Townspeople of all ages need a bicycle for short daily trips to work, school and shops on flat streets. Many ride in a skirt or a long coat and can't swing a leg over a high frame, so the product is a step-through bicycle. Most owners leave it outdoors all year, oil it seldom and adjust nothing themselves. It must stop in the rain as it does in the dry, and keep road water off clothes.

It is sold through ordinary shops, so it must take the spares that they stock: 40-622 tyres, 1/2 x 1/8 in chain, pedals with 9/16 in x 20 threads, and bracket cups with 1.37 in x 24 threads.

The maker is a steel bicycle works. It can't roll steel strip into arcs, and has nobody to trim leather.

| Target or limit | Value |
|---|---|
| Yearly volume | 50,000 |
| Rider | up to 100 kg |
| Load on one pedal | 1,000 N |
| Load on the saddle, without yielding | 1,000 N |
| Load on one handlebar grip | 250 N |
| Top of the frame, 150 mm ahead of the saddle's nose | at most 600 mm above the ground |
| Saddle height adjustment | at least 80 mm |
| Speed at 60 pedal turns a minute | 17 to 22 km/h |
| Braking force at the tyre, for 300 N of foot effort or 100 N of hand effort | at least 150 N |
| Overall length | at most 2,100 mm |
| Mass | at most 19 kg |
| Works cost | at most 110 euros |

The designer's answer:

### What a standing rider does to the frame

A hard and common case is a 100 kg rider standing on both pedals. With the bracket 503 mm ahead of the rear axle and a 1,185 mm wheelbase, the front wheel carries 1,000 x 503 / 1,185 = 424 N. That force bends the frame at the bracket by 424 N x 682 mm = 289 Nm. On one 170 mm crank the same 1,000 N makes 170 Nm, and the 44-tooth chainring, 89 mm in pitch radius, pulls the chain with 1.9 kN.

### Getting the frame out of the way

A diamond frame is the stiffest layout, but its top tube would meet the seat tube near its top, about 800 mm above the ground. The limit is 600 mm.

One low tube from bracket to head is the simplest open frame. In 28.6 x 1.5 mm tube the 289 Nm gives 289,000 / 821 = 352 MPa, which is just under the yield point of S355 steel before the first pothole. To halve that, a single tube must be about 40 mm across, wider than the 34.9 mm head tube that it has to meet.

Two straight tubes, one above the other, carry the moment as push and pull. They lie 123 mm apart at the bracket, so the upper one takes 289 / 0.123 = 2.35 kN, or 21 MPa in 25.4 x 1.5 mm tube. Its top lies 503 mm above the ground where the foot passes.

The mass limit leaves room for plain S355 tube, and the cost aim rules out thin alloy tubing. Short lugs are welded to the head tube and to a sleeve on the seat tube. The down tubes are then brazed into them, with 0.09 mm of gap all round for the braze.

### Room for the foot, within the length

A shorter bicycle is handier, but the foot must clear the front wheel. At 1,185 mm of wheelbase, 141 mm remain between the forward pedal's axis and the mud flap with the wheel straight. Taking out 100 mm would leave 41 mm, less than half the width of the pedal. The length comes to 1,895 mm over the rear mudguard.

### One gear

Flat streets and the cost aim favour one gear over a gear hub or a derailleur. With 44 and 18 teeth, one pedal turn covers 44 / 18 x 0.7 m x pi = 5.38 m, so 60 turns a minute give 19.4 km/h. The rear dropouts are open slots, in which the axle slides 11 mm either way to tension the chain.

A long coat hangs beside the chain, which would draw it in where it runs onto the chainring. A guard, blanked from 1.9 mm aluminium sheet, therefore covers the upper run and the top and front of the chainring, and its top edge is folded in over the chain. It stands 2.7 mm outside the chain, and its front screw clears the passing crank by 3.2 mm. That screw enters a boss on the seat sleeve; the other goes through a slotted tab on the chain stay.

### Stopping in the rain without an adjuster

Rim brakes are cheap, but wet rims cost them grip, and their cables and blocks need adjusting. A cable-worked drum keeps dry, yet still has a cable to rust and stretch. I put the brake inside the rear hub and work it by pedalling backward: no lever, no cable, and friction faces inside the hub, out of direct rain.

The driver carries a three-start screw of 18 mm lead, with a clutch cone on it. Pedalling forward draws the cone into a 15 degree taper in the shell and drives the wheel. Pedalling backward sends it the other way, where it wedges two sintered shoes against the shell's 42 mm bore. A drag spring keeps the cone from simply turning with the screw.

The tapers are 12 and 15 degrees. Friction of 0.1 corresponds to 5.7 degrees, so neither stays wedged when the foot eases. At 300 N on the pedal the sprocket turns with 300 x 0.17 x 18 / 44 = 20.9 Nm. I estimate 183 N at the tyre from that, and 166 N if friction falls to 0.08. An arm passes the brake's torque to the left chain stay.

### Handlebar, saddle and their heights

The handlebar is 22.2 x 1.5 mm tube. With 250 N at its very end, 269 mm from the stem's eye, it sees 250 x 269 / 474 = 142 MPa. A wedge jams the stem's quill in the steerer, so its height can be set without loose collars.

The 200 mm seat post goes 60 mm up and 45 mm down, and still has 67 mm in the frame at the top. The saddle rail is 7.9 mm 42CrMo4 rod, hardened after bending. Two coils under the rear take up bumps. The usual leather top needs trimming by hand, so this one is moulded in TPU. A bolt in the nose tightens it as it stretches.

### Keeping water off, with no rolled steel strip

Mudguards and rims are normally steel strip rolled to an arc, which this works can't do. Both become extruded 6063 aluminium sections, bent to their arcs and drilled. The mudguards get beaded edges; the rims are welded shut over a splice.

Frame, fork blades, mudguards and chain guard are painted. Cranks, fork crown, stem and headset are chromed, and most clips, washers and nuts are zinc plated. The crown bolt, the stem's pinch bolt and the cotter nuts sit on chrome, so they are stainless and don't rust there first.

### Making 50,000 a year

Frame tubes are sawn and mitred. Stays are bent and pressed flat where they meet the dropouts, which asks for straight runs between bends. Dropouts, sprocket and brake arm are blanked from plate in one thickness each. Cranks, crown and stem head are forged with draft. Cups, cones and spindle are cold formed, case hardened, then ground on their races. Pedal bodies are moulded in glass-filled polypropylene.

The bracket is tapped and the seat tube reamed after the frame is joined, because the heat moves them.

Bought parts are the swaged fork blades, tyres, tubes, rim tapes, chain, caged balls, pedal bearings, nipples, reflectors, the seat post's plug and fasteners. Standard sizes keep the cost down and the spares available.

### Order of assembly

1. Join the frame and fork, then finish seats and threads and paint them.
2. Build the rear hub from its left end: brake cone, arm, spring, shoes, clutch, shell, driver. Build the front hub, then lace both wheels.
3. Fit head cups, fork, bracket bearings, cranks and cotters.
4. Fit the rear mudguard, rear wheel, chain, brake clip and chain guard, then the front mudguard and front wheel.
5. Fit stem, seat post, saddle and pedals.

### Check against the brief

**Met.** The frame is 503 mm high at the step, or 517 with the saddle right down, against 600. The saddle adjusts by 105 mm along its post, 98 mm in height, against 80. Speed at 60 turns is 19.4 km/h. Length is 1,895 mm against 2,100. Mass is about 17 kg against 19, which leaves 2 kg for the front brake still to be added. Tyres, chain, pedal threads and bracket threads are the stocked sizes.

**To be tested.** A standing 100 kg rider loads the upper tube to 21 MPa, or 28 MPa with all the weight on the forward pedal. That push also bends the seat tube: as a beam from bracket to collar it sees about 195 MPa above its sleeve, or 260, so its fatigue life has to be worked out and its wall thickened if that falls short. Bumps need a road test, and the head tube's life on rough paving needs a fatigue test on a rig. The rate of 50,000 a year needs a pilot run. Braking by the pedals is estimated at 166 to 183 N against 150. Wet braking, clothes kept dry by the mudguards and a year outdoors with little oil aren't shown: they need a spray rig, a wet road and a weathering test. The saddle's 1,000 N puts an estimated 690 MPa into a rail that yields at about 1,400. The 250 N on a grip leaves the bar well below yield, but the grip of the stem's clamps needs a trial. The 1,000 N on a pedal is open because the pedal's bearings sit in moulded seats, whose pressure and creep must be calculated. Stamping backward that hard, beyond the point where the tyre skids, can also mark the driver's small ball race, which is already full and must be widened to take more or larger balls. The chain guard needs a trial with a long coat.

**Not costed.** One gear, no lever or cable for the rear brake, plain steel tube, and stays and dropouts that fit either side all serve the 110 euros. The chain guard adds to the cost, and the front brake will too. The full sum is due before release.

**Missed.** There is one brake, and it depends on the chain. A front drum brake with its own hand lever must be added before release, to give 150 N at the tyre for 100 N of hand effort; its size and its pull on the fork and head tube have to be worked out, and its cable will need a shop's care. The model that follows doesn't have it.

**Weak spots that stay open.**
- Each 0.1 mm of shoe wear adds 17 degrees of sprocket travel, 7 at the pedals, before it bites; a wear limit must be set.
- The shoes' guides have 0.4 mm of play, more than the 0.2 mm that the shoes move outward; the slot must be narrowed.
- The driver's outer bearing has a 0.4 mm shield gap and no seal; it needs one.
- Only 1.5 mm of the driver stands beyond its circlip; that lip's strength is still to be calculated.
- The mudguard stay clips are mild steel, and should become stainless.
- The saddle's nuts are cramped for an ordinary spanner, and need more room.
- The chain guard leaves the chain's lower run open, and a kick can bend it against the chain. It needs a stiffer edge, and the buyer must be asked about the open run.

design.py (build123d, millimetres) builds the pieces and their assembly, and ends with product, the parts list, where each made piece names the folder of its shop programs. Its other words: bodies: what moves as one, the first standing still; joins: how the copies of a body hold; joints: a tree, each at 0 in the pose drawn; holds_by: the pair that keeps a setting, or hand, or load; stops: copies that meet at the end of a range; couples: gears, screws, belts and cables; followers: pushed along until they touch; rolls: how it runs on the floor; springs: their two ends; order: each copy with the way it comes from, and how far; show: about six seconds of the product at work; stands: false if it is held, hung or bolted down; along: threaded on before the wire is fixed; pushed: stays until it is moved on; seat: steadied by a rider; carries: the load of its use; yearly: how many are made in a year; spec: the ratings, loads, sizes and flows of such a product. Part 1 of 4:

FILE: design.py
"""Step-through roadster bicycle with a coaster brake hub."""

from functools import cache
from math import acos, asin, atan2, cos, degrees, hypot, pi, radians, sin, tan

from build123d import *


# ---- Sizes ----

# Layout
WHEEL_R, WHEELBASE, BRACKET_X, BRACKET_DROP = 350, 1185, 503, 64
SEAT_ANGLE, HEAD_ANGLE, RAKE, FORK_LENGTH = 68.5, 68, 80, 400
STEER, CRANK_ANGLE, PEDAL_TILT = 17, 84, -50
STEER_LOCK = 165  # each way, until the front mudguard meets the lower tube

# Fits: the play of balls in their races, the interference of press fits, the gap at dust shields
RUN, PRESS, BARREL_PRESS, SHIELD_GAP = 0.02, 0.09, 0.06, 0.4

# Frame
WALL, STAY_WALL, SEAT_WALL = 1.5, 1.2, 2
HEAD_D, HEAD_WALL, HEAD_LENGTH, CUP_SEAT, CUP_DEPTH, CUP_ENTRY = 34.925, 2.6, 132, 30.14, 9, 31  # seats for 1 in threaded head cups
MAIN_D, UPPER_D, LUG_D, LUG_LENGTH, SLEEVE_LENGTH = 28.575, 25.4, 31.75, 50, 56
SEAT_LENGTH, POST_BORE, POST_DEPTH, SLIT, SLIT_LENGTH, VENT = 548, 25.5, 180, 2.4, 40, 6
UPPER_FOOT, UPPER_HEAD, LOWER_HEAD = 130, 114, 30  # where the down tubes meet seat tube and head tube
SHELL_D, SHELL_WALL, SHELL_HALF, SHELL_THREAD = 41.275, 3.8, 34, 15
BSC, TPI_24 = 34.8, 1.058  # bracket thread 1.37 in x 24, left-handed on the right
CHAIN_STAY_D, SEAT_STAY_D, BRIDGE_D, STAY_BEND = 19.05, 15.875, 12.7, 48
REAR_HALF, FRONT_HALF, END_T = 55, 50, 4.76  # 110 and 100 mm between the dropouts
STAY_FLAT, TOP_FLAT, CHAIN_STAY_START, SEAT_STAY_FOOT = 22, 26, 24, (20, 18)
COLLAR_W, BINDER_BACK, BINDER_D, BINDER_WALL, BINDER_IN, BINDER_HALF = 20, 21, 15.875, 3.6, 1.5, 16
TAB_T, PEG_HEIGHTS, TAB_AT, DYNAMO_AT = 2.66, (90, 448), 259, 221
COVER_T, COVER_TOP, COVER_FOLD, COVER_BOSS_D, COVER_BOSS_AT, COVER_SPACER = 1.9, 58, (60, 500, 10), 12, 118, (5.3, 10, 5)  # the chain guard; its fold's start, end and reach

# Fork and headset
STEERER_D, STEERER_BORE, RACE_SEAT, STEERER_THREAD = 25.4, 22.25, 26.4, 26  # standard 1 in x 24 steerer
PIPE_D, PIPE_WALL, BUTT_TOP = 26.9, 3.2, 20  # it keeps the pipe's small bore as a butt at the lower bearing
CROWN_W, CROWN_DEPTH, CROWN_H, CROWN_SPOT, CROWN_FACING, BLADE_Y, BLADE_SOCKET = 114, 35, 22, 16, 1, 40, 17
BLADE_TOP, BLADE_TIP, BLADE_WALLS, BLADE_KNEE, BLADE_BEND, FORK_END = 25.4, 14, (1.5, 3), 262, 220, 22
HOOK_T, HOOK_W, HOOK_AT, HOOK_DEPTH, HOOK_HOLE = 1.52, 3.5, 13, 4.5, 6  # tab washers hook into the fork ends and keep the wheel if its nuts are slack
HEAD_BALL, HEAD_PITCH, HEAD_BALL_Z, CUP_THROAT, RACE_FOOT, RACE_R = 3.97, 16.8, 4, 13.6, 2.8, 18.3  # 5/32 in balls
CUP_R, CUP_H, CROWN_RACE_H, TOP_RACE_H, KEY_T, KEY_FLAT, HEAD_NUT_H, HEAD_NUT_AF = 20.5, 7, 10, 12, 1.52, 12, 8, 32

# Stem and handlebar
QUILL_D, QUILL_STOCK, QUILL_WALL, QUILL_LENGTH, WEDGE_ANGLE, WEDGE_H = 22.15, 22.225, 2, 200, 60, 22  # standard 7/8 in quill
BAR_HEIGHT, BAR_REACH, BAR_HALF, BAR_SWEEP, BAR_D = 135, 30, 288, 26, 22.225
BAR_KNEE, BAR_BEND, EYE_BORE = 95, 1000, 22.5  # bends so gentle that they pass through the stem's eye
BOSS_D, BOSS_HALF, QUILL_TOP, EYE_D, EYE_HALF, PINCH_X, PINCH_HALF = 31, 16, 11, 32, 19, 54, 8
GRIP_D, GRIP_BORE, GRIP_LENGTH, GRIP_END, GRIP_RIBS = 31, 21.6, 108, 3, 7

# Bottom bracket, cranks and pedals
BB_BALL, BB_PITCH, BB_BALL_Z, BB_THROAT, BB_CUP_IN, BB_CUP_OUT, BB_BOSS = 6.35, 11.4, 29.5, 8.4, 22, 38, 42
CUP_RELIEF, CUP_UNDERCUT, LOCKRING_T = 2, 0.8, 3.42
SPINDLE_D, SPINDLE_FLAT, FLAT_W, COTTER_D, COTTER_X, COTTER_TAPER, COTTER_DRAW = 16, 5, 11, 9.525, 8.5, 4, 5
CRANK_LENGTH, CRANK_HALF, CRANK_BOSS, CRANK_NECK, ARM_HALF, PEDAL_EYE, COTTER_SEAT = 170, 11, 16, 3, 7, 8, 14
PEDAL_THREAD, TPI_20 = 14.29, 1.27  # 9/16 in x 20, left-handed on the left
PEDAL_W, PEDAL_H, PEDAL_IN, PEDAL_OUT, PEDAL_WALL, BEARING_IN, BEARING_OUT = 84, 26, 9, 98, 3, 11, 76
REFLECTOR, REFLECTOR_PEG, REFLECTOR_PEGS = (60, 14, 4), 4, 20
PEG_WELL, PEG_W = 2.5, 2.4  # a reflector's flat split pegs stand in wells in its back, so that their legs are long enough to spring

# Chain drive: 1/2 x 1/8 in roller chain
PITCH, ROLLER, RING_TEETH, SPROCKET_TEETH, TOOTH_T, CHAIN_LINE = 12.7, 7.75, 44, 18, 2.66, 42
RING_ARMS, RING_RIM, RING_NODE, RING_HUB, RING_BAR, DOME_H, SPIGOT_D = 5, 76, 59, 31, 4.6, 6, 25
SPROCKET_SEAT, SPROCKET_LUG = 34.9, 6.35  # standard three-lug seat

# Hubs
FRONT_BALL, HUB_BALL = 4.76, 6.35  # 3/16 and 1/4 in balls
REAR_AXLE, FRONT_AXLE, AXLE_PITCH, REAR_AXLE_HALF, FRONT_AXLE_HALF, REAR_PLAIN, FRONT_PLAIN = 10, 8, 1, 76, 71, 10, 30
HUB_HALF, HUB_D, HUB_SEAT, HUB_PITCH, HUB_BALL_Z, BRAKE_R, THROAT_R = 36, 56, 54, 21.3, 31.5, 21, 17.7
TAPER, CLUTCH_TAPER = 12, 15  # both steeper than the angle of friction, so that brake and drive let go by themselves
TAPER_START, SHIELD_Z, NECK_END, NECK_FILLET, DRIVER_END = 12.5, 38.4, 28.8, 2, 46.4
CONE_PITCH, CONE_BALL_Z, REAR_CONE_FOOT, REAR_CONE_R = 9.6, 40, 37.6, 12.4
SCREW_R, SCREW_ROOT, SCREW_PLAY, LEAD, STARTS, GROOVE, SCREW_FROM, SCREW_TO = 10.5, 8.5, 0.2, 18, 3, 3.15, -1, 20
SHOE_FROM, SHOE_TO, SHOE_IN, SHOE_MOUTH, SHOE_ARC, SHOE_LIFT, SHOE_TAPER = -23, 9, 15.2, 17.6, 150, 0.2, 8  # the tapers leave room for 0.8 of wear
SHOE_BEDDING, SHOE_LUG, LUG_SLOT, GREASE_GROOVES = 0.5, 8, 8.4, 3
BACK_PEDAL, CLUTCH_SEAT, CLUTCH_END, CLUTCH_R = 80, 7.8, 24.5, 19.3
CONE_SEAT, NOSE_R, CONE_ENTRY, SLOT_FLOOR, SPIGOT_LENGTH = -14.7, 14.6, 3.3, -28, 2.8
SPRING_D, SPRING_WIRE, SPRING_COILS, SPRING_FREE, SPRING_GRIP, RING_R, RING_W = 27, 1.6, 3, 30, 0.4, 16.7, 1.6
ARM_T, ARM_HEX, ARM_HOLE, BAND_T, BAND_W = 3.04, 19, (88, -22), 0.76, 16
BRAKE_NUT_AF, BRAKE_NUT_R = 22, 12.6  # the left locknut is wider than the arm's hole, and clamps the arm on the brake cone's shoulder
FRONT_PITCH, FRONT_BALL_Z, FRONT_THROAT, FRONT_CUP_IN, FRONT_CUP_END, FRONT_CONE_FOOT, FRONT_CONE_R = 8.2, 36.5, 5, 22, 42, 34.8, 10.2
BARREL_D, BARREL_BORE, BARREL_HALF = 19.05, 16, 31

# Wheels
SPOKES, CROSS, SPOKE_D, SPOKE_THREAD, SPOKE_PITCH, SPOKE_THREAD_LENGTH = 36, 3, 2, 2.3, 0.45, 10
SPOKE_HOLE, SPOKE_SINK, ELBOW, ELBOW_R, FLANGE_T = 2.7, 3.8, 1.1, 2.2, 2.66  # each elbow lies in a countersink, and its spoke on the flange
SPOKE_PULL = 0.3  # its tension draws each spoke that far, until its neck bears on the side of the hole
REAR_FLANGE, FRONT_FLANGE = (32, 27), (20, BARREL_HALF + FLANGE_T / 2)  # radius of the holes, place on the axle
BEAD_R, RIM_IN, RIM_WALL, RIM_HALF, NIPPLE_HOLE, NIPPLE_R, VALVE_HOLE = 311, 301, 2, 14, 5, 3.3, 8.5
SPLICE = (20, 11, 1.9)  # backs the rim's butt weld
TYRE_HALF, REAR_VALVE, FRONT_VALVE = 19.5, -43, -70

# Saddle
POST_D, POST_WALL, POST_LENGTH = 25.4, 2, 200  # standard 1 in post
CLAMP_HEIGHT, CLAMP_T, CLAMP_W, CLAMP_BACK, CLAMP_GAP, CHEEK_D, CHEEK_BORE, CHEEK_T, CHEEK_GROOVE = 607, 3, 25.4, 34, 1, 32, 8.4, 14.4, 3.6
TEETH, TEETH_IN, TEETH_OUT, TEETH_SLOPE, TEETH_CREST, ROSETTE_T, ROSETTE_RIB = 42, 10, 14.5, 0.03, 0.4, 4, 1.4  # face teeth keep the tilt
RAIL_D, RAIL_Z, RAIL_KNEE, RAIL_POST, RAIL_LOOP, RAIL_FLAT = 7.938, 10, 27, 32, 8.2, 29
COIL_X, COIL_Y, COIL_WIRE, COIL_R, COIL_EYE, EYE_ARC, COIL_TURNS, COIL_PITCH = -80, 49, 5, 16, 5.7, 240, 5, 12
TOP_T, CANTLE_T, CANTLE_W, CANTLE_KNEE, CANTLE_DROOP, CANTLE_EAR, PAD_D = 4, 3.42, 30, 63, 35, 24, 12
NOSE_AT, NOSE_RISE, NOSE_REACH = (84, 0, 93), 15, 38  # the tension bolt stands in the rail's loop and pushes the nose plate forward
NOSE_T, NOSE_HALF, NOSE_H, NOSE_W, NOSE_RIVET = 3, 16, 24, 19.05, (16, 3.5)

# Mudguards
GUARD_T, GUARD_HALF, GUARD_DEPTH, GUARD_BEAD, STAY_WIRE, CLIP_T, STAY_CLIP_SCREW = 1.2, 25.5, 19, 3, 4, 1.21, 11
REAR_GUARD, FRONT_GUARD = (378, -9, 162), (372, 95, 180)  # radius, first and last angle
REAR_STAY_AT, FRONT_STAY_AT, FLAP_RIVET_AT, BRACKET_RIVETS_AT = 135, 174, 178.6, (130, 132)
FLAP_T, FLAP_LENGTH, FLAP_HALF, FLAP_DEPTH = 2.5, 250, 56, 70

# ---- Places ----

UP, CUT = (Align.CENTER, Align.CENTER, Align.MIN), Mode.SUBTRACT
SIDE, FLIP = Rot(90, 0, 0), Rot(180, 0, 0)  # SIDE: x forward, y up, z to the rider's right
HANDS = (Pos(), FLIP)  # right and left copy on an axle


def polar(r, angle, z=0):
    return Vector(r * cos(radians(angle)), r * sin(radians(angle)), z)


def slant(angle):
    """The direction that leans from z toward x."""
    return Vector(sin(radians(angle)), 0, cos(radians(angle)))


def slope(a, b):
    return degrees(atan2(b.Z - a.Z, b.X - a.X))


def rising(origin, angle):
    """A place in the frame's plane, whose z rises at that angle from straight ahead."""
    return Pos(origin) * Rot(0, 90 - angle, 0)


def spot(place, x=0, y=0, z=0):
    return (place * Pos(x, y, z)).position


AXLE, BB = Vector(0, 0, WHEEL_R), Vector(BRACKET_X, 0, WHEEL_R - BRACKET_DROP)
SEAT_RISE, HEAD_RISE = 180 - SEAT_ANGLE, 180 - HEAD_ANGLE
SEAT = rising(BB, SEAT_RISE)
HEAD = rising((WHEELBASE, 0, WHEEL_R), HEAD_RISE) * Pos(-RAKE, 0, FORK_LENGTH)
UPPER_ENDS, LOWER_ENDS = (spot(SEAT, z=UPPER_FOOT), spot(HEAD, z=UPPER_HEAD)), (BB, spot(HEAD, z=LOWER_HEAD))
CHAIN_STAY_ENDS = (AXLE, BB)
SEAT_STAY_ENDS = (AXLE + Vector(SEAT_STAY_FOOT[0], 0, SEAT_STAY_FOOT[1]), spot(SEAT, -BINDER_BACK, 0, SEAT_LENGTH - COLLAR_W / 2))
(UPPER, UPPER_RISE, UPPER_LENGTH), (LOWER, LOWER_RISE, LOWER_LENGTH), (CHAIN_STAY, CHAIN_RISE, CHAIN_STAY_LENGTH), (SEAT_STAY, STAY_RISE, SEAT_STAY_LENGTH) = [
    (rising(a, slope(a, b)), slope(a, b), (b - a).length) for a, b in (UPPER_ENDS, LOWER_ENDS, CHAIN_STAY_ENDS, SEAT_STAY_ENDS)]
RIGHT, LEFT = Rot(0, 0, -90), Rot(0, 0, 90)  # turn a stay's x to that side
REAR, BRACKET = Pos(AXLE) * SIDE, Pos(BB) * SIDE
DROPOUT = REAR * Rot(0, 0, CHAIN_RISE)
FORK = HEAD * Rot(0, 0, STEER)
FRONT_IN_FORK = Pos(RAKE, 0, -FORK_LENGTH) * Rot(0, 90 - HEAD_ANGLE, 0) * SIDE
FRONT = FORK * FRONT_IN_FORK
STEM = FORK * Pos(0, 0, HEAD_LENGTH + BAR_HEIGHT)
CRANKS = BRACKET * Rot(0, 0, CRANK_ANGLE)
CLAMP = SEAT * Pos(0, 0, CLAMP_HEIGHT)
SADDLE = Pos(spot(CLAMP, -CLAMP_BACK))

# ---- Features ----


def corners(points):
    """For each point (x, y, z) itself, or with a radius (x, y, z, r) the start, middle and end of its arc."""
    spots, out = [Vector(*p[:3]) for p in points], []
    for k, (point, here) in enumerate(zip(points, spots)):
        if len(point) == 3:
            out.append([here])
            continue
        a, b = (spots[k - 1] - here).normalized(), (spots[(k + 1) % len(spots)] - here).normalized()
        half, r = acos(a.dot(b)) / 2, point[3]
        out.append([here + a * r / tan(half), here + (a + b).normalized() * (r / sin(half) - r), here + b * r / tan(half)])
    return out


def path(points, close=False):
    """Straights and arcs through corners."""
    arcs, edges = corners(points), []
    for arc, after in zip(arcs, arcs[1:] + [arcs[0] if close else arcs[-1]]):
        if len(arc) == 3:
            edges.append(Edge.make_three_point_arc(*arc))
        if (after[0] - arc[-1]).length > 1e-5:
            edges.append(Edge.make_line(arc[-1], after[0]))
    return Wire(edges)


def level(points):
    return [(p[0], p[1], 0, *p[2:]) for p in points]


def outline(points):
    """A sketch from corners (x, y) or (x, y, radius)."""
    face = Face(path(level(points), close=True))
    return face if face.normal_at().Z > 0 else Face(path(level(points[::-1]), close=True))


def mirrored(half):
    """Corners on the +y side, followed by their images."""
    return half + [(p[0], -p[1], *p[2:]) for p in half[::-1] if p[1]]


def ribbon(middle, t):
    """The section of sheet along its middle line."""
    with BuildSketch() as section:
        trace(path(level(middle)), t)
    return section.sketch


def turned(profile, mode=Mode.ADD):
    """Revolves corners (r, z) about z."""
    revolve(Plane.XZ * outline(profile), Axis.Z, mode=mode)


def tube(d, wall, start, end):
    turned([(d / 2 - wall, start), (d / 2, start), (d / 2, end), (d / 2 - wall, end)])


def drill(holes, countersink=0):
    """Holes (mouth, direction, diameter, depth)."""
    for at, along, d, depth in holes:
        with Locations(Plane(at, z_dir=along)):
            Cylinder(d / 2, depth, align=UP, mode=CUT)
            if countersink:
                Cone(countersink / 2, 0, countersink / 2, align=UP, mode=CUT)


def through(at, along, d, reach=52):
    """A cross hole, or the mitre on a tube's end."""
    return Vector(at) - Vector(along) * reach / 2, Vector(along), d, reach


def hexagon(across, start, end, mode=Mode.ADD):
    extrude(outline([tuple(polar(across / 2 / cos(pi / 6), 60 * k))[:2] for k in range(6)]).moved(Pos(0, 0, start)), end - start, mode=mode)


def flats(across, start, end):
    """Trims that length of a round piece to a hexagon."""
    with BuildPart() as waste:
        tube(2 * across, across, start, end)
        hexagon(across, start, end, CUT)
    add(waste.part, mode=CUT)


def wire(points, d, wall=0):
    """Sweeps rod or tube along corners."""
    with BuildSketch(Plane(points[0][:3], z_dir=Vector(points[1][:3]) - Vector(points[0][:3]))) as section:
        Circle(d / 2)
        if wall:
            Circle(d / 2 - wall, mode=CUT)
    sweep(section.sketch, path(points))


def wire_turn(d, r, pitch):
    """One right-hand turn of a coil about z, from +x."""
    section = Face(Wire.make_circle(d / 2, Plane((r, 0, 0), (1, 0, 0), (0, 1, 0))))
    return Solid.sweep(section, Wire([Edge.make_helix(pitch, pitch, r)]), is_frenet=True)


def flat_end(tip, toward, length, d, wall=0, thick=(1, 0, 0)):
    """The pressed end of a tube or rod, and the point where it is round again."""
    way = (Vector(toward) - Vector(tip)).normalized()
    place, again = Plane(tip, thick, way).location, length + 1.2 * d
    t, w = (2 * wall, pi * (d - wall) / 2 + wall) if wall else (0.4 * d, 1.96 * d)
    with BuildPart() as end:
        with BuildSketch(Plane.XY.offset(length)) as flat:
            RectangleRounded(t, w, 0.2)
        with BuildSketch(Plane.XY.offset(again)):
            RectangleRounded(d - 0.1, d - 0.1, d / 2 - 0.1)
        loft()
        extrude(flat.sketch, -length)
        if wall:
            with BuildSketch(Plane.XY.offset(length + 1)):
                RectangleRounded(0.35, w - 2 * wall - 0.4, 0.15)
            with BuildSketch(Plane.XY.offset(again)):
                RectangleRounded(d - 2 * wall + 0.1, d - 2 * wall + 0.1, d / 2 - wall)
            loft(mode=CUT)
    add(place * end.part)
    return tuple(spot(place, z=again))


def cup(pitch, z, ball, mouth, floor, side=1):
    """The outer race for balls at (pitch, z), which come in from that side: along the axis from z = mouth, and across to r = floor."""
    r = ball / 2 + RUN
    return [(pitch + r, mouth), (pitch + r, z - side * r, r), (floor, z - side * r)]


def cone(pitch, z, ball, mouth, floor, side=1):
    """The inner race that faces such a cup."""
    r = ball / 2 + RUN
    return [(pitch - r, mouth), (pitch - r, z + side * r, r), (floor, z + side * r)]


def other_end(profile):
    return [(p[0], -p[1], *p[2:]) for p in profile[::-1]]


def band_line(d, t, gap, reach):
    """The middle line of a clamp band round a tube, with two ears toward -x."""
    r, bend, ear = (d + t) / 2, 1.5 * t, gap + t / 2
    opening = degrees(asin((ear + bend) / (r + bend)))
    step = (180 - opening) / 2
    root = polar(r, 180 - opening) + polar(bend * tan(radians(90 - opening) / 2), 270 - opening)
    return mirrored([(-reach, ear), (root.X, ear, bend), *[(*tuple(polar(r / cos(radians(step / 2)), k * step))[:2], r) for k in (1.5, 0.5)]])


def make_strip(middle, t, width, corner, holes):
    """A strip bent along its middle line, with rounded ends and holes."""
    with BuildPart() as piece:
        extrude(ribbon(middle, t), width / 2, both=True)
        tips = [Vector(*p[:2], z) for p in (middle[0], middle[-1]) for z in (-width / 2, width / 2)]
        fillet([piece.edges().sort_by(lambda edge: (edge.center() - tip).length)[0] for tip in tips], corner)
        drill(holes)
    return piece.part


# ---- Frame ----

UPPER_MITRES = [through((0, 0, 0), slant(UPPER_RISE - SEAT_RISE), LUG_D), through((0, 0, UPPER_LENGTH), slant(UPPER_RISE - HEAD_RISE), HEAD_D)]
LOWER_MITRES = [through((0, 0, 0), (0, 1, 0), SHELL_D), through(slant(LOWER_RISE - SEAT_RISE) * 22, -slant(LOWER_RISE - SEAT_RISE), MAIN_D),
                through((0, 0, LOWER_LENGTH), slant(LOWER_RISE - HEAD_RISE), HEAD_D)]
LUG_MITRES = {"seat": UPPER_MITRES[0], "upper": through((0, 0, 0), slant(HEAD_RISE - UPPER_RISE), HEAD_D), "lower": through((0, 0, 0), slant(HEAD_RISE - LOWER_RISE), HEAD_D)}
CUP_SEATS = [((0, 0, z), (0, 0, inward), CUP_SEAT, CUP_DEPTH + 3) for z, inward in ((0, 1), (HEAD_LENGTH, -1))]
HEAD_VENTS = [((-20, 0, z), (1, 0, 0), VENT, 8) for z in (LOWER_HEAD - 7, UPPER_HEAD - 6)]
SHELL_THREADS = [((0, 0, side * SHELL_HALF), (0, 0, -side), BSC, SHELL_THREAD) for side in (1, -1)]
SHELL_VENTS = [(polar(23, angle, z), polar(-1, angle), d, 8)  # the drain, and holes into seat tube and chain stays
               for angle, z, d in ((-90, 0, VENT), (SEAT_RISE, 0, VENT), (180 + CHAIN_RISE, 14, 3), (180 + CHAIN_RISE, -14, 3))]
SEAT_MITRE, BINDER_MITRE = through((0, 0, 0), (0, 1, 0), SHELL_D), through((BINDER_BACK, 0, 0), (0, 1, 0), LUG_D, 20)
POST_SEAT = ((0, 0, SEAT_LENGTH), (0, 0, -1), POST_BORE, POST_DEPTH)  # reamed for the 25.4 mm seat post
MITRE_START = 4  # a mitred tube's tips end this far short of the axis that it meets

# Stays: x outward from the frame's plane, z along the stay
CHAIN_STAY_Y, SEAT_STAY_Y, EAR_Y = REAR_HALF - STAY_WALL, REAR_HALF + END_T + STAY_WALL, BINDER_HALF + STAY_WALL

CHAIN_STAY_PATH = [(CHAIN_STAY_Y, 0, CHAIN_STAY_START), *[(x, 0, z, STAY_BEND) for x, z in ((CHAIN_STAY_Y, 115), (38, 310), (38, 364), (22.5, 428))],
                   (16.5, 0, CHAIN_STAY_LENGTH - 10)]  # drawn in for the crank's eye and for the chainring
SEAT_STAY_PATH = [(SEAT_STAY_Y, 0, 0), (SEAT_STAY_Y, 0, 60, STAY_BEND), (36, 0, 372, STAY_BEND), (EAR_Y, 0, 438, STAY_BEND), (EAR_Y, 0, SEAT_STAY_LENGTH + 9)]
CHAIN_STAY_MITRE = through((18, 0, CHAIN_STAY_LENGTH), (1, 0, 0), SHELL_D)
BINDER_HOLE = through((EAR_Y, 0, SEAT_STAY_LENGTH), (1, 0, 0), 8.5, 8)
BRIDGE_R = REAR_GUARD[0] + BRIDGE_D / 2
FOOT = polar(hypot(*SEAT_STAY_FOOT), degrees(atan2(*SEAT_STAY_FOOT[::-1])) - STAY_RISE)  # the seat stay's foot, along and across it
SEAT_BRIDGE_AT = (BRIDGE_R**2 - FOOT.Y**2) ** 0.5 - FOOT.X

GUARD_SCREWS_AT = (CHAIN_RISE, STAY_RISE + degrees(asin(FOOT.Y / BRIDGE_R)))


def on_stay(points, z):
    """The place on a stay's centre line at z."""
    a, b = next((a, b) for a, b in zip(points, points[1:]) if b[2] > z)
    lean = (b[0] - a[0]) / (b[2] - a[2])
    return Pos(a[0] + lean * (z - a[2]), 0, z) * Rot(0, degrees(atan2(lean, 1)), 0)


def on_tube(d):
    """The place of a tab that stands on a tube's -y side."""
    return Plane((0, -d / 2, 0), (0, -1, 0), (-1, 0, 0)).location * Pos(0, 0, -TAB_T / 2)


def bridge_holes(points, z, d):
    """The two mitres and the mudguard's screw hole; x runs along the stays."""
    place = on_stay(points, z)
    return [through((0, 0, side * place.position.X), slant(90 - side * place.orientation.Y), d, 20) for side in (1, -1)] + [through((0, 0, 0), (1, 0, 0), 5.5, 16)]


CHAIN_BRIDGE_HOLES, SEAT_BRIDGE_HOLES = bridge_holes(CHAIN_STAY_PATH, BRIDGE_R, CHAIN_STAY_D), bridge_holes(SEAT_STAY_PATH, SEAT_BRIDGE_AT, SEAT_STAY_D)
CHAIN_BRIDGE_HALF, SEAT_BRIDGE_HALF = [round(holes[0][0].Z - 5) for holes in (CHAIN_BRIDGE_HOLES, SEAT_BRIDGE_HOLES)]

# Chain guard: x forward and y up from the rear axle, z outward from the guard's inner face
TAB_FOOT, TAB_SLOT = Pos(on_stay(CHAIN_STAY_PATH, TAB_AT).position), 14  # the tab stands parallel to the chain, though the stay leans
COVER_Z = TAB_FOOT.position.X + TAB_T / 2 + COVER_SPACER[2]
COVER = REAR * Pos(0, 0, COVER_Z)
COVER_SCREWS = [SEAT * Pos(0, 0, COVER_BOSS_AT) * SIDE * Pos(0, 0, COVER_Z), DROPOUT * Pos(TAB_AT, CHAIN_STAY_D / 2 + TAB_SLOT, COVER_Z)]
COVER_HOLES = [through(spot(COVER.inverse() * at), (0, 0, 1), 5.5, 8) for at in COVER_SCREWS]
COVER_EDGE = [(30, 12, 8), (380, -34), (548, -34, 10), (548, -70, 10), (608, -70, 10), (608, COVER_TOP, 105), (30, COVER_TOP, 20)]  # open below, to slide in over the chainring's hub


def make_head_tube():
    with BuildPart() as piece:
        tube(HEAD_D, HEAD_WALL, 0, HEAD_LENGTH)
        drill(CUP_SEATS, CUP_ENTRY)
        drill(HEAD_VENTS)
    return piece.part


def make_seat_tube():
    with BuildPart() as piece:
        tube(MAIN_D, SEAT_WALL, MITRE_START, SEAT_LENGTH)
        drill([SEAT_MITRE, POST_SEAT])
        with BuildSketch(Plane.YZ), Locations((0, SEAT_LENGTH)):
            SlotOverall(2 * SLIT_LENGTH, SLIT, rotation=90)
        extrude(amount=-MAIN_D, mode=CUT)
    return piece.part


def make_seat_collar():
    with BuildPart() as piece:
        tube(LUG_D, WALL, -COLLAR_W, 0)
        with Locations((-LUG_D / 2, 0, 0)):
            Box(10, SLIT, 3 * COLLAR_W, mode=CUT)
    return piece.part


def make_binder_boss():  # between the seat stays
    with BuildPart() as piece:
        tube(BINDER_D, BINDER_WALL, BINDER_IN, BINDER_HALF)
        drill([BINDER_MITRE])
    return piece.part


def make_upper_tube():
    with BuildPart() as piece:
        tube(UPPER_D, WALL, MITRE_START, UPPER_LENGTH - MITRE_START)
        drill(UPPER_MITRES)
    return piece.part


def make_lower_tube():
    with BuildPart() as piece:
        tube(MAIN_D, WALL, MITRE_START, LOWER_LENGTH - MITRE_START)
        drill(LOWER_MITRES)
    return piece.part


def make_lug(d, mitre):
    with BuildPart() as piece:
        tube(d, WALL, MITRE_START, LUG_LENGTH)
        drill([LUG_MITRES[mitre]])
    return piece.part


def make_seat_sleeve():
    with BuildPart() as piece:
        tube(LUG_D, WALL, 0, SLEEVE_LENGTH)
    return piece.part


def make_bracket_shell():
    with BuildPart() as piece:
        tube(SHELL_D, SHELL_WALL, -SHELL_HALF, SHELL_HALF)
        drill(SHELL_THREADS + SHELL_VENTS)
    return piece.part


def make_chain_stay():
    with BuildPart() as piece:
        start = flat_end(CHAIN_STAY_PATH[0], CHAIN_STAY_PATH[1][:3], STAY_FLAT, CHAIN_STAY_D, STAY_WALL)
        wire([start, *CHAIN_STAY_PATH[1:]], CHAIN_STAY_D, STAY_WALL)
        drill([CHAIN_STAY_MITRE])
    return piece.part


def make_seat_stay():
    with BuildPart() as piece:
        start = flat_end(SEAT_STAY_PATH[0], SEAT_STAY_PATH[1][:3], STAY_FLAT, SEAT_STAY_D, STAY_WALL)
        end = flat_end(SEAT_STAY_PATH[-1], SEAT_STAY_PATH[-2][:3], TOP_FLAT, SEAT_STAY_D, STAY_WALL)
        wire([start, *SEAT_STAY_PATH[1:-1], end], SEAT_STAY_D, STAY_WALL)
        drill([BINDER_HOLE])
    return piece.part


def make_bridge(half, holes):
    with BuildPart() as piece:
        tube(BRIDGE_D, WALL, -half, half)
        drill(holes)
    return piece.part


def make_dropout():
    slot, front = REAR_AXLE / 2 + 0.2, CHAIN_STAY_START + STAY_FLAT - 1
    with BuildPart() as piece:
        extrude(outline([(-22, slot, 3), (16, slot, 5), (16, -slot, 5), (-22, -slot, 3), (-22, -16, 6), (front, -16, 4), (front, 15, 4), (32, 18, 4),
                         (38, 33, 4), (15, 44, 4), (3, 16, 10), (-22, 16, 6)]), END_T)
    return piece.part


def make_pump_peg():  # its point enters the end of a frame pump
    with BuildPart() as piece:
        extrude(outline([(0, -8, 1.4), (8, -4, 6), (27, -4, 6), (26, 11, 2.2), (21.4, 11, 2.2), (20, 4, 2), (8, 4, 6), (0, 8, 1.4)]), TAB_T)
    return piece.part


def make_guard_tab():
    with BuildPart() as piece:
        with BuildSketch():
            add(outline([(0, -10, 1.4), (22, -10, 3), (22, 10, 3), (0, 10, 1.4)]))
            with Locations((TAB_SLOT, 0)):
                SlotOverall(12, 5.5, rotation=90, mode=CUT)
        extrude(amount=TAB_T)
    return piece.part


def make_chain_guard_boss():  # on the seat sleeve, above the chain
    with BuildPart() as piece:
        tube(COVER_BOSS_D, COVER_BOSS_D / 2, 14, COVER_Z)
        drill([through((0, 0, 0), (0, 1, 0), LUG_D), ((0, 0, COVER_Z), (0, 0, -1), 5, 22)])
    return piece.part


def make_chain_guard():
    """A flat sheet, whose top edge is folded in over the chain between two slits."""
    start, end, reach = COVER_FOLD
    middle, crest = (start + end) / 2, COVER_TOP - COVER_T / 2
    with BuildPart() as piece:
        extrude(outline(COVER_EDGE), COVER_T)
        with Locations((middle, COVER_TOP, 0)):
            Box(end - start + 4, 16, 3 * COVER_T, mode=CUT)
        extrude(Plane.YZ.offset(middle) * ribbon([(COVER_TOP - 18, COVER_T / 2), (crest, COVER_T / 2, 2 * COVER_T), (crest, -reach)], COVER_T), (end - start) / 2, both=True)
        drill(COVER_HOLES)
    return piece.part


def make_dynamo_bracket():
    with BuildPart() as piece:
        with BuildSketch():
            add(outline([(0, -8, 1.4), (31, -8, 6), (31, 34, 8), (13, 34, 8), (13, 8, 3), (0, 8, 1.4)]))
            with Locations((22, 16)):
                SlotOverall(26, 8, rotation=90, mode=CUT)
        extrude(amount=TAB_T)
    return piece.part


# ---- Fork and headset: z up the steering axis from the head tube's foot ----

CROWN_Z = CROWN_FACING - CROWN_RACE_H - CROWN_H / 2
BLADE_Z = CROWN_Z - CROWN_H / 2 + BLADE_SOCKET
BLADE_ANGLE = degrees(atan2(RAKE, FORK_LENGTH - BLADE_KNEE))
BLADE_SPLAY = degrees(atan2(FRONT_HALF + END_T / 2 - BLADE_Y, FORK_LENGTH + BLADE_Z - FORK_END * cos(radians(BLADE_ANGLE))))
BLADE_PATH = [(0, 0, 0), (0, 0, -BLADE_KNEE - BLADE_Z, BLADE_BEND), tuple(Vector(RAKE, 0, -FORK_LENGTH - BLADE_Z) + slant(-BLADE_ANGLE) * FORK_END)]
BLADES = [Pos(0, side * BLADE_Y, BLADE_Z) * Rot(side * BLADE_SPLAY, 0, 0) for side in (-1, 1)]
STEERER_FOOT, STEERER_TOP = CROWN_Z - CROWN_H / 2, HEAD_LENGTH + TOP_RACE_H + KEY_T + HEAD_NUT_H - 0.5
BUTT_R, KEY_LENGTH = PIPE_D / 2 - PIPE_WALL, 12
STEERER_SHANK = [(STEERER_D / 2 - 0.7, STEERER_TOP), (STEERER_D / 2, STEERER_TOP - 0.7), (STEERER_D / 2, 0), (RACE_SEAT / 2, -2), (RACE_SEAT / 2, -CROWN_RACE_H - 0.5), (PIPE_D / 2, -CROWN_RACE_H - 1)]
STEERER = [*STEERER_SHANK, (PIPE_D / 2, STEERER_FOOT), (BUTT_R, STEERER_FOOT), (BUTT_R, BUTT_TOP - 0.5), (STEERER_BORE / 2, BUTT_TOP), (STEERER_BORE / 2, STEERER_TOP)]
STEERER_HOLE = through((0, 0, CROWN_Z), (1, 0, 0), 6.6)
CROWN_HOLES = [through((0, 0, 0), (0, 0, -1), 26.988, CROWN_H + 4), through((0, 0, 0), (1, 0, 0), 6.6, 40)]
CROWN_SEATS = [((side * (CROWN_SPOT + 2), 0, 0), (-side, 0, 0), 13, 2) for side in (1, -1)]
RACE_FACING = ((0, 0, CROWN_H / 2), (0, 0, -1), 2 * CUP_R + 1, CROWN_FACING)
BLADE_SOCKETS = [(spot(Pos(0, 0, -CROWN_Z) * b, z=-BLADE_SOCKET - 1), spot(b, z=1) - b.position, BLADE_TOP + 0.1, BLADE_SOCKET + 1) for b in BLADES]
HEAD_OUTER, HEAD_INNER = cup(HEAD_PITCH, HEAD_BALL_Z, HEAD_BALL, CUP_H, CUP_THROAT), cone(HEAD_PITCH, HEAD_BALL_Z, HEAD_BALL, RACE_FOOT, RACE_R)
HEAD_SPIGOT = [((CUP_SEAT + PRESS) / 2, z) for z in (1 - CUP_DEPTH, 0)]
HEAD_CUP = [(CUP_THROAT, -CUP_DEPTH), (CUP_SEAT / 2 - 0.4, -CUP_DEPTH), *HEAD_SPIGOT, (CUP_R, 0, 2.5), (CUP_R, CUP_H), *HEAD_OUTER]
HEAD_CONE = [*HEAD_INNER, (RACE_R, CUP_H + SHIELD_GAP), (CUP_R, CUP_H + SHIELD_GAP)]
RACE_BORE = [((RACE_SEAT - PRESS) / 2, z) for z in (RACE_FOOT, CROWN_RACE_H - 0.5)]
CROWN_RACE = [*RACE_BORE, (RACE_SEAT / 2 + 0.5, CROWN_RACE_H), (CUP_R, CROWN_RACE_H, 1), *HEAD_CONE[::-1]]
TOP_RACE = [(STEERER_D / 2, RACE_FOOT), *HEAD_CONE, (CUP_R, TOP_RACE_H, 0.5), (STEERER_D / 2, TOP_RACE_H)]  # its rim is knurled for the fingers
HOOK_LINE = [(-10, HOOK_T / 2), (-HOOK_AT, HOOK_T / 2, 1.5 * HOOK_T), (-HOOK_AT, -HOOK_DEPTH)]
HEAD_HEX = (HEAD_NUT_AF, 0, HEAD_NUT_H)
HEAD_NUT = [(STEERER_D / 2, 0), (18.4, 0), (18.4, HEAD_NUT_H - 2), (15.5, HEAD_NUT_H), (STEERER_D / 2, HEAD_NUT_H)]


def make_turned(profile, hexagon_at=None):
    """A round piece, with spanner flats (across, from, to) if it has them."""
    with BuildPart() as piece:
        turned(profile)
        if hexagon_at:
            flats(*hexagon_at)
    return piece.part


def make_steerer():
    with BuildPart() as piece:
        turned(STEERER)
        with Locations((-KEY_FLAT - 2, 0, STEERER_TOP)):
            Box(4, 20, 2 * KEY_LENGTH, mode=CUT)
        drill([STEERER_HOLE])
    return piece.part


def make_crown_forging():
    with BuildPart() as piece:
        with BuildSketch():
            SlotOverall(CROWN_W, CROWN_DEPTH, rotation=90)
        extrude(amount=CROWN_H / 2, both=True, taper=5)
        fillet(piece.edges().group_by(Axis.Z)[-1], 2)
    return piece.part


def make_crown():
    with BuildPart() as piece:
        add(make_crown_forging())
        drill([*CROWN_HOLES, *CROWN_SEATS, RACE_FACING, *BLADE_SOCKETS])
    return piece.part


def make_blade():
    """A swaged tube: straight in its socket, then tapering, with a wall that thickens toward the tip."""
    line = path(BLADE_PATH)
    with BuildPart() as piece:
        for mode, (top, tip) in ((Mode.ADD, (0, 0)), (CUT, BLADE_WALLS)):
            for k in range(13):
                s = (BLADE_SOCKET + (line.length - BLADE_SOCKET) * k / 12) / line.length
                with BuildSketch(Plane(line @ s, (0, 1, 0), line % s)):
                    Circle((BLADE_TOP / 2 - top) * (1 - k / 12) + (BLADE_TIP / 2 - tip) * k / 12)
            loft(mode=mode)
        tube(BLADE_TOP, BLADE_WALLS[0], -BLADE_SOCKET, 0)
    return piece.part


def make_fork_end():
    slot, neck = FRONT_AXLE / 2 + 0.15, FORK_END - 0.3
    with BuildPart() as piece:
        extrude(outline(mirrored([(-neck - 10, 2.9, 2.4), (-neck, 2.9), (-neck, 7.5), (-6, 12.5, 10), (11, 12.5, 5), (11, slot, 2.4), (-slot, slot, slot)])), END_T)
        drill([through((-HOOK_AT, 0, 0), (0, 0, 1), HOOK_HOLE)])
    return piece.part


def tab_washer_plan(tab):
    """The flat washer, with its tab out to x = -tab."""
    with BuildSketch() as plan:
        add(outline(mirrored([(-tab, HOOK_W / 2), (-9, HOOK_W / 2, 0.8), (-9, 9, 6), (9, 9, 9)])))
        Circle(FRONT_AXLE / 2 + 0.2, mode=CUT)
    return plan.sketch


def make_tab_washer():
    with BuildPart() as piece:
        extrude(tab_washer_plan(-HOOK_LINE[0][0]), HOOK_T)
        extrude(Plane.XZ * ribbon(HOOK_LINE, HOOK_T), HOOK_W / 2, both=True)
    return piece.part


def make_key_washer():
    with BuildPart() as piece:
        with BuildSketch():
            Circle(17)
            Circle(STEERER_D / 2 + 0.15, mode=CUT)
            with Locations((-KEY_FLAT - 1.15, 0)):
                Rectangle(2, 12)
        extrude(amount=KEY_T)
    return piece.part


# ---- Stem and handlebar: z up the steering axis from the handlebar's height ----

STEM_HOLES = [((0, 0, -BOSS_HALF - 1), (0, 0, 1), QUILL_STOCK, BOSS_HALF + 1 + QUILL_TOP), through((0, 0, 0), (0, 0, -1), 8.5),
              through((BAR_REACH, 0, 0), (0, 1, 0), EYE_BORE), through((PINCH_X, 0, 0), (0, 0, -1), 8.5, 20)]
WEDGE_Z, WEDGE_SHIFT, EXPANDER_LENGTH = QUILL_TOP - QUILL_LENGTH, (STEERER_BORE - QUILL_D) / 2, 225
WEDGE_HOLE = ((-WEDGE_SHIFT, 0, -WEDGE_H), (0, 0, 1), 8, WEDGE_H + 8)
BAR_PATH = [(-BAR_SWEEP, -BAR_HALF, 0), (0, -BAR_KNEE, 0, BAR_BEND), (0, BAR_KNEE, 0, BAR_BEND), (-BAR_SWEEP, BAR_HALF, 0)]
GRIP = [(GRIP_BORE / 2, 0), (0, 0), (0, -GRIP_END), (GRIP_D / 2 + 1, -GRIP_END, 2.5), (GRIP_D / 2 + 1, 5, 2), (GRIP_D / 2, 8, 2),
        *[(GRIP_D / 2 - depth, z + dz) for z in range(15, GRIP_LENGTH - 14, GRIP_RIBS) for depth, dz in ((0, -1), (0.8, 0), (0, 1))], (GRIP_D / 2, GRIP_LENGTH - 10, 2),
        (GRIP_D / 2 + 2, GRIP_LENGTH - 7, 1), (GRIP_D / 2 + 2, GRIP_LENGTH - GRIP_END, 1), (GRIP_BORE / 2, GRIP_LENGTH - GRIP_END)]


def make_stem_forging():
    with BuildPart() as piece:
        with BuildSketch():
            add(outline(mirrored([(BAR_REACH - EYE_D / 2 - 2, EYE_HALF), (BAR_REACH + EYE_D / 2 + 2, EYE_HALF)])))
        extrude(amount=EYE_D / 2 + 1, both=True, taper=5)
        with Locations((BAR_REACH, 0, 0)):
            Cylinder(EYE_D / 2, 3 * EYE_HALF, rotation=(90, 0, 0), mode=Mode.INTERSECT)
        turned(mirrored([(0, BOSS_HALF), (BOSS_D / 2 - 1.5, BOSS_HALF, 2), (BOSS_D / 2, 0)]))
        extrude(outline(mirrored([(5, 11), (BAR_REACH, 11)])), 11, both=True, taper=5)
        extrude(outline(mirrored([(BAR_REACH, 10), (PINCH_X + 10, 10, 8)])), PINCH_HALF, both=True, taper=5)
    return piece.part


def make_stem_head():
    with BuildPart() as piece:
        add(make_stem_forging())
        drill(STEM_HOLES)
        with Locations((BAR_REACH + 25, 0, 0)):
            Box(50, 3 * EYE_HALF, SLIT, mode=CUT)
    return piece.part


def make_quill():
    with BuildPart() as piece:
        tube(QUILL_D, QUILL_WALL - (QUILL_STOCK - QUILL_D) / 2, -20, QUILL_LENGTH)
        split(bisect_by=Plane((0, 0, 0), z_dir=slant(-WEDGE_ANGLE)))
    return piece.part


def make_wedge():
    with BuildPart() as piece:
        Cylinder(QUILL_D / 2, 2 * WEDGE_H)
        split(bisect_by=Plane((0, 0, 0), z_dir=-slant(-WEDGE_ANGLE)))
        drill([WEDGE_HOLE])
    return piece.part


def make_handlebar():
    with BuildPart() as piece:
        wire(BAR_PATH, BAR_D, WALL)
    return piece.part


# ---- Bottom bracket, cranks and pedals: z along the spindle, to the right ----

BB_OUTER, BB_INNER = cup(BB_PITCH, BB_BALL_Z, BB_BALL, BB_CUP_IN, BB_THROAT, -1), cone(BB_PITCH, BB_BALL_Z, BB_BALL, BB_BALL_Z + 2, BB_PITCH + 0.3, -1)

CRANK_Z = CHAIN_LINE + TOOTH_T / 2 + DOME_H + CRANK_NECK + CRANK_HALF
JOURNAL, SPINDLE_HALF = SPINDLE_D / 2 - 0.02, CRANK_Z + CRANK_HALF
SPINDLE_END = [(JOURNAL, SPINDLE_HALF - 1), (JOURNAL, BB_BALL_Z + 3), *BB_INNER]
SPINDLE = mirrored([(0, SPINDLE_HALF), (JOURNAL - 1, SPINDLE_HALF), *SPINDLE_END])
BB_CUP = [*BB_OUTER[::-1], (BSC / 2 - CUP_UNDERCUT, BB_CUP_IN), (BSC / 2, BB_CUP_IN + CUP_UNDERCUT)]
FIXED_THREAD, CUP_HEX, ADJUSTING_HEX = SHELL_HALF - CUP_RELIEF, (36, SHELL_HALF, BB_CUP_OUT), (24, BB_CUP_OUT, BB_BOSS)
FIXED_CUP = [*BB_CUP, (BSC / 2, FIXED_THREAD), (BSC / 2 - CUP_UNDERCUT, FIXED_THREAD), (BSC / 2 - CUP_UNDERCUT, SHELL_HALF), (20.6, SHELL_HALF), (20.6, BB_CUP_OUT, 0.5), (BB_THROAT, BB_CUP_OUT)]
ADJUSTING_CUP = [*BB_CUP, (BSC / 2, BB_CUP_OUT), (13.8, BB_CUP_OUT), (13.8, BB_BOSS), (BB_THROAT, BB_BOSS)]
COTTER_FLAT = COTTER_X - SPINDLE_FLAT / cos(radians(COTTER_TAPER))  # from the cotter's axis, at its middle
COTTER_STEP, COTTER_TIP = COTTER_DRAW - COTTER_SEAT, -COTTER_SEAT - 9  # the shoulder stands that far behind the washer
COTTER_SHANK = [(COTTER_D / 2 - 0.02, z) for z in (COTTER_STEP + 1.5, 19)]

COTTER = [(0, COTTER_TIP), (2.4, COTTER_TIP), (3, COTTER_TIP + 0.6), (3, COTTER_STEP), *COTTER_SHANK, (COTTER_D / 2 - 1, 20), (0, 20)]
CRANK_HOLES = [through((0, 0, 0), (0, 0, -1), SPINDLE_D, 38), through((COTTER_X, 0, 0), (0, 1, 0), COTTER_D), through((CRANK_LENGTH, 0, 0), (0, 0, -1), PEDAL_THREAD, 24)]
PEDAL_RECESS = ((CRANK_LENGTH, 0, PEDAL_EYE), (0, 0, -1), 14.5, 1.6)  # takes the end of the pedal's thread
RIGHT_NUT_SEAT, LEFT_NUT_SEAT = [((COTTER_X, side * CRANK_BOSS, 0), (0, -side, 0), 13, CRANK_BOSS - COTTER_SEAT) for side in (-1, 1)]
DOME = [(SPIGOT_D / 2 + 0.1, DOME_H), (19, DOME_H, 8), (27, 0, 6), (RING_HUB, 0)]
PEDAL_TIP, PEDAL_STEP, PEDAL_HEX, PEDAL_ENGAGE = BEARING_OUT + 16, BEARING_OUT + 4.6, (15, 1.5, 8.5), 13
# The sealed bearing 6801-2RS floats on its seat behind a wide blend; bearing 688, under the cap, locates the pedal
INNER_SEAT, OUTER_SEAT = [(8.6, BEARING_IN - 3), (6, BEARING_IN - 3, 2.5), (6, BEARING_IN + 6)], [(4, BEARING_OUT), (4, PEDAL_STEP)]
PEDAL_SPINDLE = [(0, -PEDAL_ENGAGE), (PEDAL_THREAD / 2 - 0.8, -PEDAL_ENGAGE), (PEDAL_THREAD / 2, 0.8 - PEDAL_ENGAGE), (PEDAL_THREAD / 2, 0), (9.3, 0), (9.3, PEDAL_HEX[1]), (8.6, PEDAL_HEX[1]),
                 *INNER_SEAT, (5.8, BEARING_IN + 7), (4.8, BEARING_OUT), *OUTER_SEAT, (3, PEDAL_STEP), (3, PEDAL_TIP - 0.6), (2.4, PEDAL_TIP), (0, PEDAL_TIP)]
INNER_BORE = [(10.46, PEDAL_IN), (10.46, BEARING_IN + 5), (9.5, BEARING_IN + 5), (7, BEARING_OUT)]
OUTER_BORE = [(7.96, BEARING_OUT), (7.96, BEARING_OUT + 5), (8.3, PEDAL_OUT)]
PEDAL_MIDDLE, REFLECTOR_X = (PEDAL_IN + PEDAL_OUT) / 2, PEDAL_W / 2 - 0.6
CAP_SKIRT, CAP_BARB, CAP_LEG, CAP_LEG_W = 2, 9, 11.5, 5.2  # two barbed legs catch in windows of the body
PEDAL_CAP = [(0, 0), (6.7, 0, 0.6), (6.9, -CAP_LEG), (7.8, -CAP_LEG), (8.55, -CAP_BARB - 0.4), (8.55, -CAP_BARB), (8, -CAP_BARB), (8.2, 0), (10, 0), (10, 1.6, 0.8), (0, 1.6)]


def make_spindle():
    with BuildPart() as piece:
        turned(SPINDLE)
        with Locations(*[(side * (SPINDLE_FLAT + 2), 0, side * CRANK_Z) for side in (1, -1)]):
            Box(4, SPINDLE_D, FLAT_W, mode=CUT)
    return piece.part


def make_lockring():
    with BuildPart() as piece:
        with BuildSketch():
            Circle(24)
            Circle(BSC / 2, mode=CUT)
            with PolarLocations(25, 3):
                Circle(3, mode=CUT)
        extrude(amount=LOCKRING_T)
    return piece.part


def make_cotter():
    with BuildPart() as piece:
        turned(COTTER)
        with Locations(Pos(-COTTER_FLAT, 0, 0) * Rot(0, -COTTER_TAPER, 0) * Pos(-2, 0, COTTER_STEP)):
            Box(4, 2 * COTTER_D, 40, align=UP, mode=CUT)
    return piece.part


@cache
def make_crank_forging():
    with BuildPart() as piece:
        extrude(outline(mirrored([(-CRANK_BOSS, CRANK_BOSS, CRANK_BOSS), (22, CRANK_BOSS, 9)])), CRANK_HALF, both=True, taper=5)
        extrude(outline(mirrored([(10, 11), (CRANK_LENGTH, 7.5)])), ARM_HALF, both=True, taper=5)
        with BuildSketch(), Locations((CRANK_LENGTH, 0)):
            Circle(12.5)
        extrude(amount=PEDAL_EYE, both=True, taper=5)
        for z, r, height in ((CRANK_HALF, CRANK_BOSS - 1.2, CRANK_NECK), (CRANK_HALF + CRANK_NECK, SPIGOT_D / 2, TOOTH_T)):
            with BuildSketch(Plane.XY.offset(-z)):
                Circle(r)
            extrude(amount=-height, taper=5)
        fillet([edge for edge in piece.edges().filter_by(GeomType.LINE) if edge.length > 100 and abs(edge.center().Z) > 1], 3)
        fillet(piece.edges().group_by(Axis.Z)[-1], 2)
    return piece.part


def make_crank(nut_seat):
    with BuildPart() as piece:
        add(make_crank_forging())
        drill([*CRANK_HOLES, PEDAL_RECESS, nut_seat])
    return piece.part


def pitch_radius(teeth):
    return PITCH / 2 / sin(pi / teeth)


def toothed(teeth):
    """The outline of a chain wheel, with a roller's seat on +x."""
    r, seat, flank, tip = pitch_radius(teeth), ROLLER / 2 + 0.15, radians(24), 3.5
    gap = [(r + tip, side * (tip + seat / sin(flank)) * tan(flank)) for side in (-1, 1)]
    gap.insert(1, (r - seat / sin(flank), 0, seat))
    return outline([(*tuple(Vector(x, y).rotate(Axis.Z, 360 * k / teeth))[:2], *rest) for k in range(teeth) for x, y, *rest in gap])


def chainring_windows():
    with BuildSketch() as windows:
        Circle(RING_RIM)
        Circle(RING_HUB, mode=CUT)
        for k in range(RING_ARMS):
            for side in (1, -1):
                arm = 180 + 360 * k / RING_ARMS
                bar = [polar(RING_HUB - 4, arm + side * 27), polar(RING_NODE, arm), polar(RING_RIM + 3, arm - side * 15)]
                for a, b in zip(bar, bar[1:]):
                    with Locations((a + b) / 2):
                        SlotCenterToCenter((b - a).length, RING_BAR, rotation=degrees(atan2((b - a).Y, (b - a).X)), mode=CUT)
        fillet(windows.vertices(), 1.5)
    return windows.sketch


def make_chainring():
    with BuildPart() as piece:
        extrude(toothed(RING_TEETH), TOOTH_T / 2, both=True)
        Cylinder(RING_HUB - 1, TOOTH_T, mode=CUT)
        revolve(Plane.XZ * ribbon(DOME, TOOTH_T), Axis.Z)
        extrude(chainring_windows(), TOOTH_T, both=True, mode=CUT)
    return piece.part


def make_pedal_body():
    half, inner, outer = PEDAL_W / 2, PEDAL_IN + 3, PEDAL_OUT - 1
    with BuildPart() as piece:
        with BuildSketch(Plane.XZ):
            add(outline([(-half, inner, 5), (half, inner, 5), (half, outer, 5), (-half, outer, 5)]))
            for side in (1, -1):
                for a, b in ((5, 25), (25 + PEDAL_WALL, half - PEDAL_WALL - 0.5)):
                    add(outline([(side * x, z, 2) for x, z in ((a, inner + PEDAL_WALL), (b, inner + PEDAL_WALL), (b, outer - PEDAL_WALL), (a, outer - PEDAL_WALL))]), mode=CUT)
        extrude(amount=PEDAL_H / 2, both=True, taper=1)
        with Locations((0, 0, PEDAL_MIDDLE)):
            Box(12, 2 * PEDAL_H, outer - inner - 2 * PEDAL_WALL, mode=CUT)
        turned([(0, PEDAL_IN), (13.5, PEDAL_IN), (13.5, inner + 5), (12.3, inner + 8), (10, BEARING_OUT - 3), (11, BEARING_OUT), (11.2, PEDAL_OUT), (0, PEDAL_OUT)])
        turned([(0, PEDAL_IN), *INNER_BORE, *OUTER_BORE, (0, PEDAL_OUT)], CUT)
        with Locations((0, 0, PEDAL_OUT - CAP_LEG)):
            Box(CAP_LEG_W + 0.6, PEDAL_H, CAP_LEG - CAP_BARB + 0.2, align=UP, mode=CUT)
        for side in (1, -1):
            with Locations(*[(side * 34, y, PEDAL_MIDDLE + 10 * k) for y in (-PEDAL_H / 2 - 1, PEDAL_H / 2 + 1) for k in range(-3, 4)]):
                Cylinder(2.6, 22, rotation=(0, 90, 0), mode=CUT)
            with Locations((side * (REFLECTOR_X + 2), 0, PEDAL_MIDDLE)):
                Box(4, REFLECTOR[1] + 0.4, REFLECTOR[0] + 0.4, mode=CUT)
            drill([((side * half, 0, PEDAL_MIDDLE + z), (-side, 0, 0), REFLECTOR_PEG + 0.4, 6) for z in (-REFLECTOR_PEGS, REFLECTOR_PEGS)])
    return piece.part


def make_pedal_cap():
    with BuildPart() as piece:
        turned(PEDAL_CAP)
        for side in (1, -1):
            beside = [(CAP_LEG_W / 2, -CAP_SKIRT, 0.6), (12, -CAP_SKIRT), (12, -CAP_LEG - 1), (CAP_LEG_W / 2 - 0.2, -CAP_LEG - 1)]
            extrude(Plane.XZ * outline([(side * x, *rest) for x, *rest in beside]), 12, both=True, mode=CUT)
    return piece.part
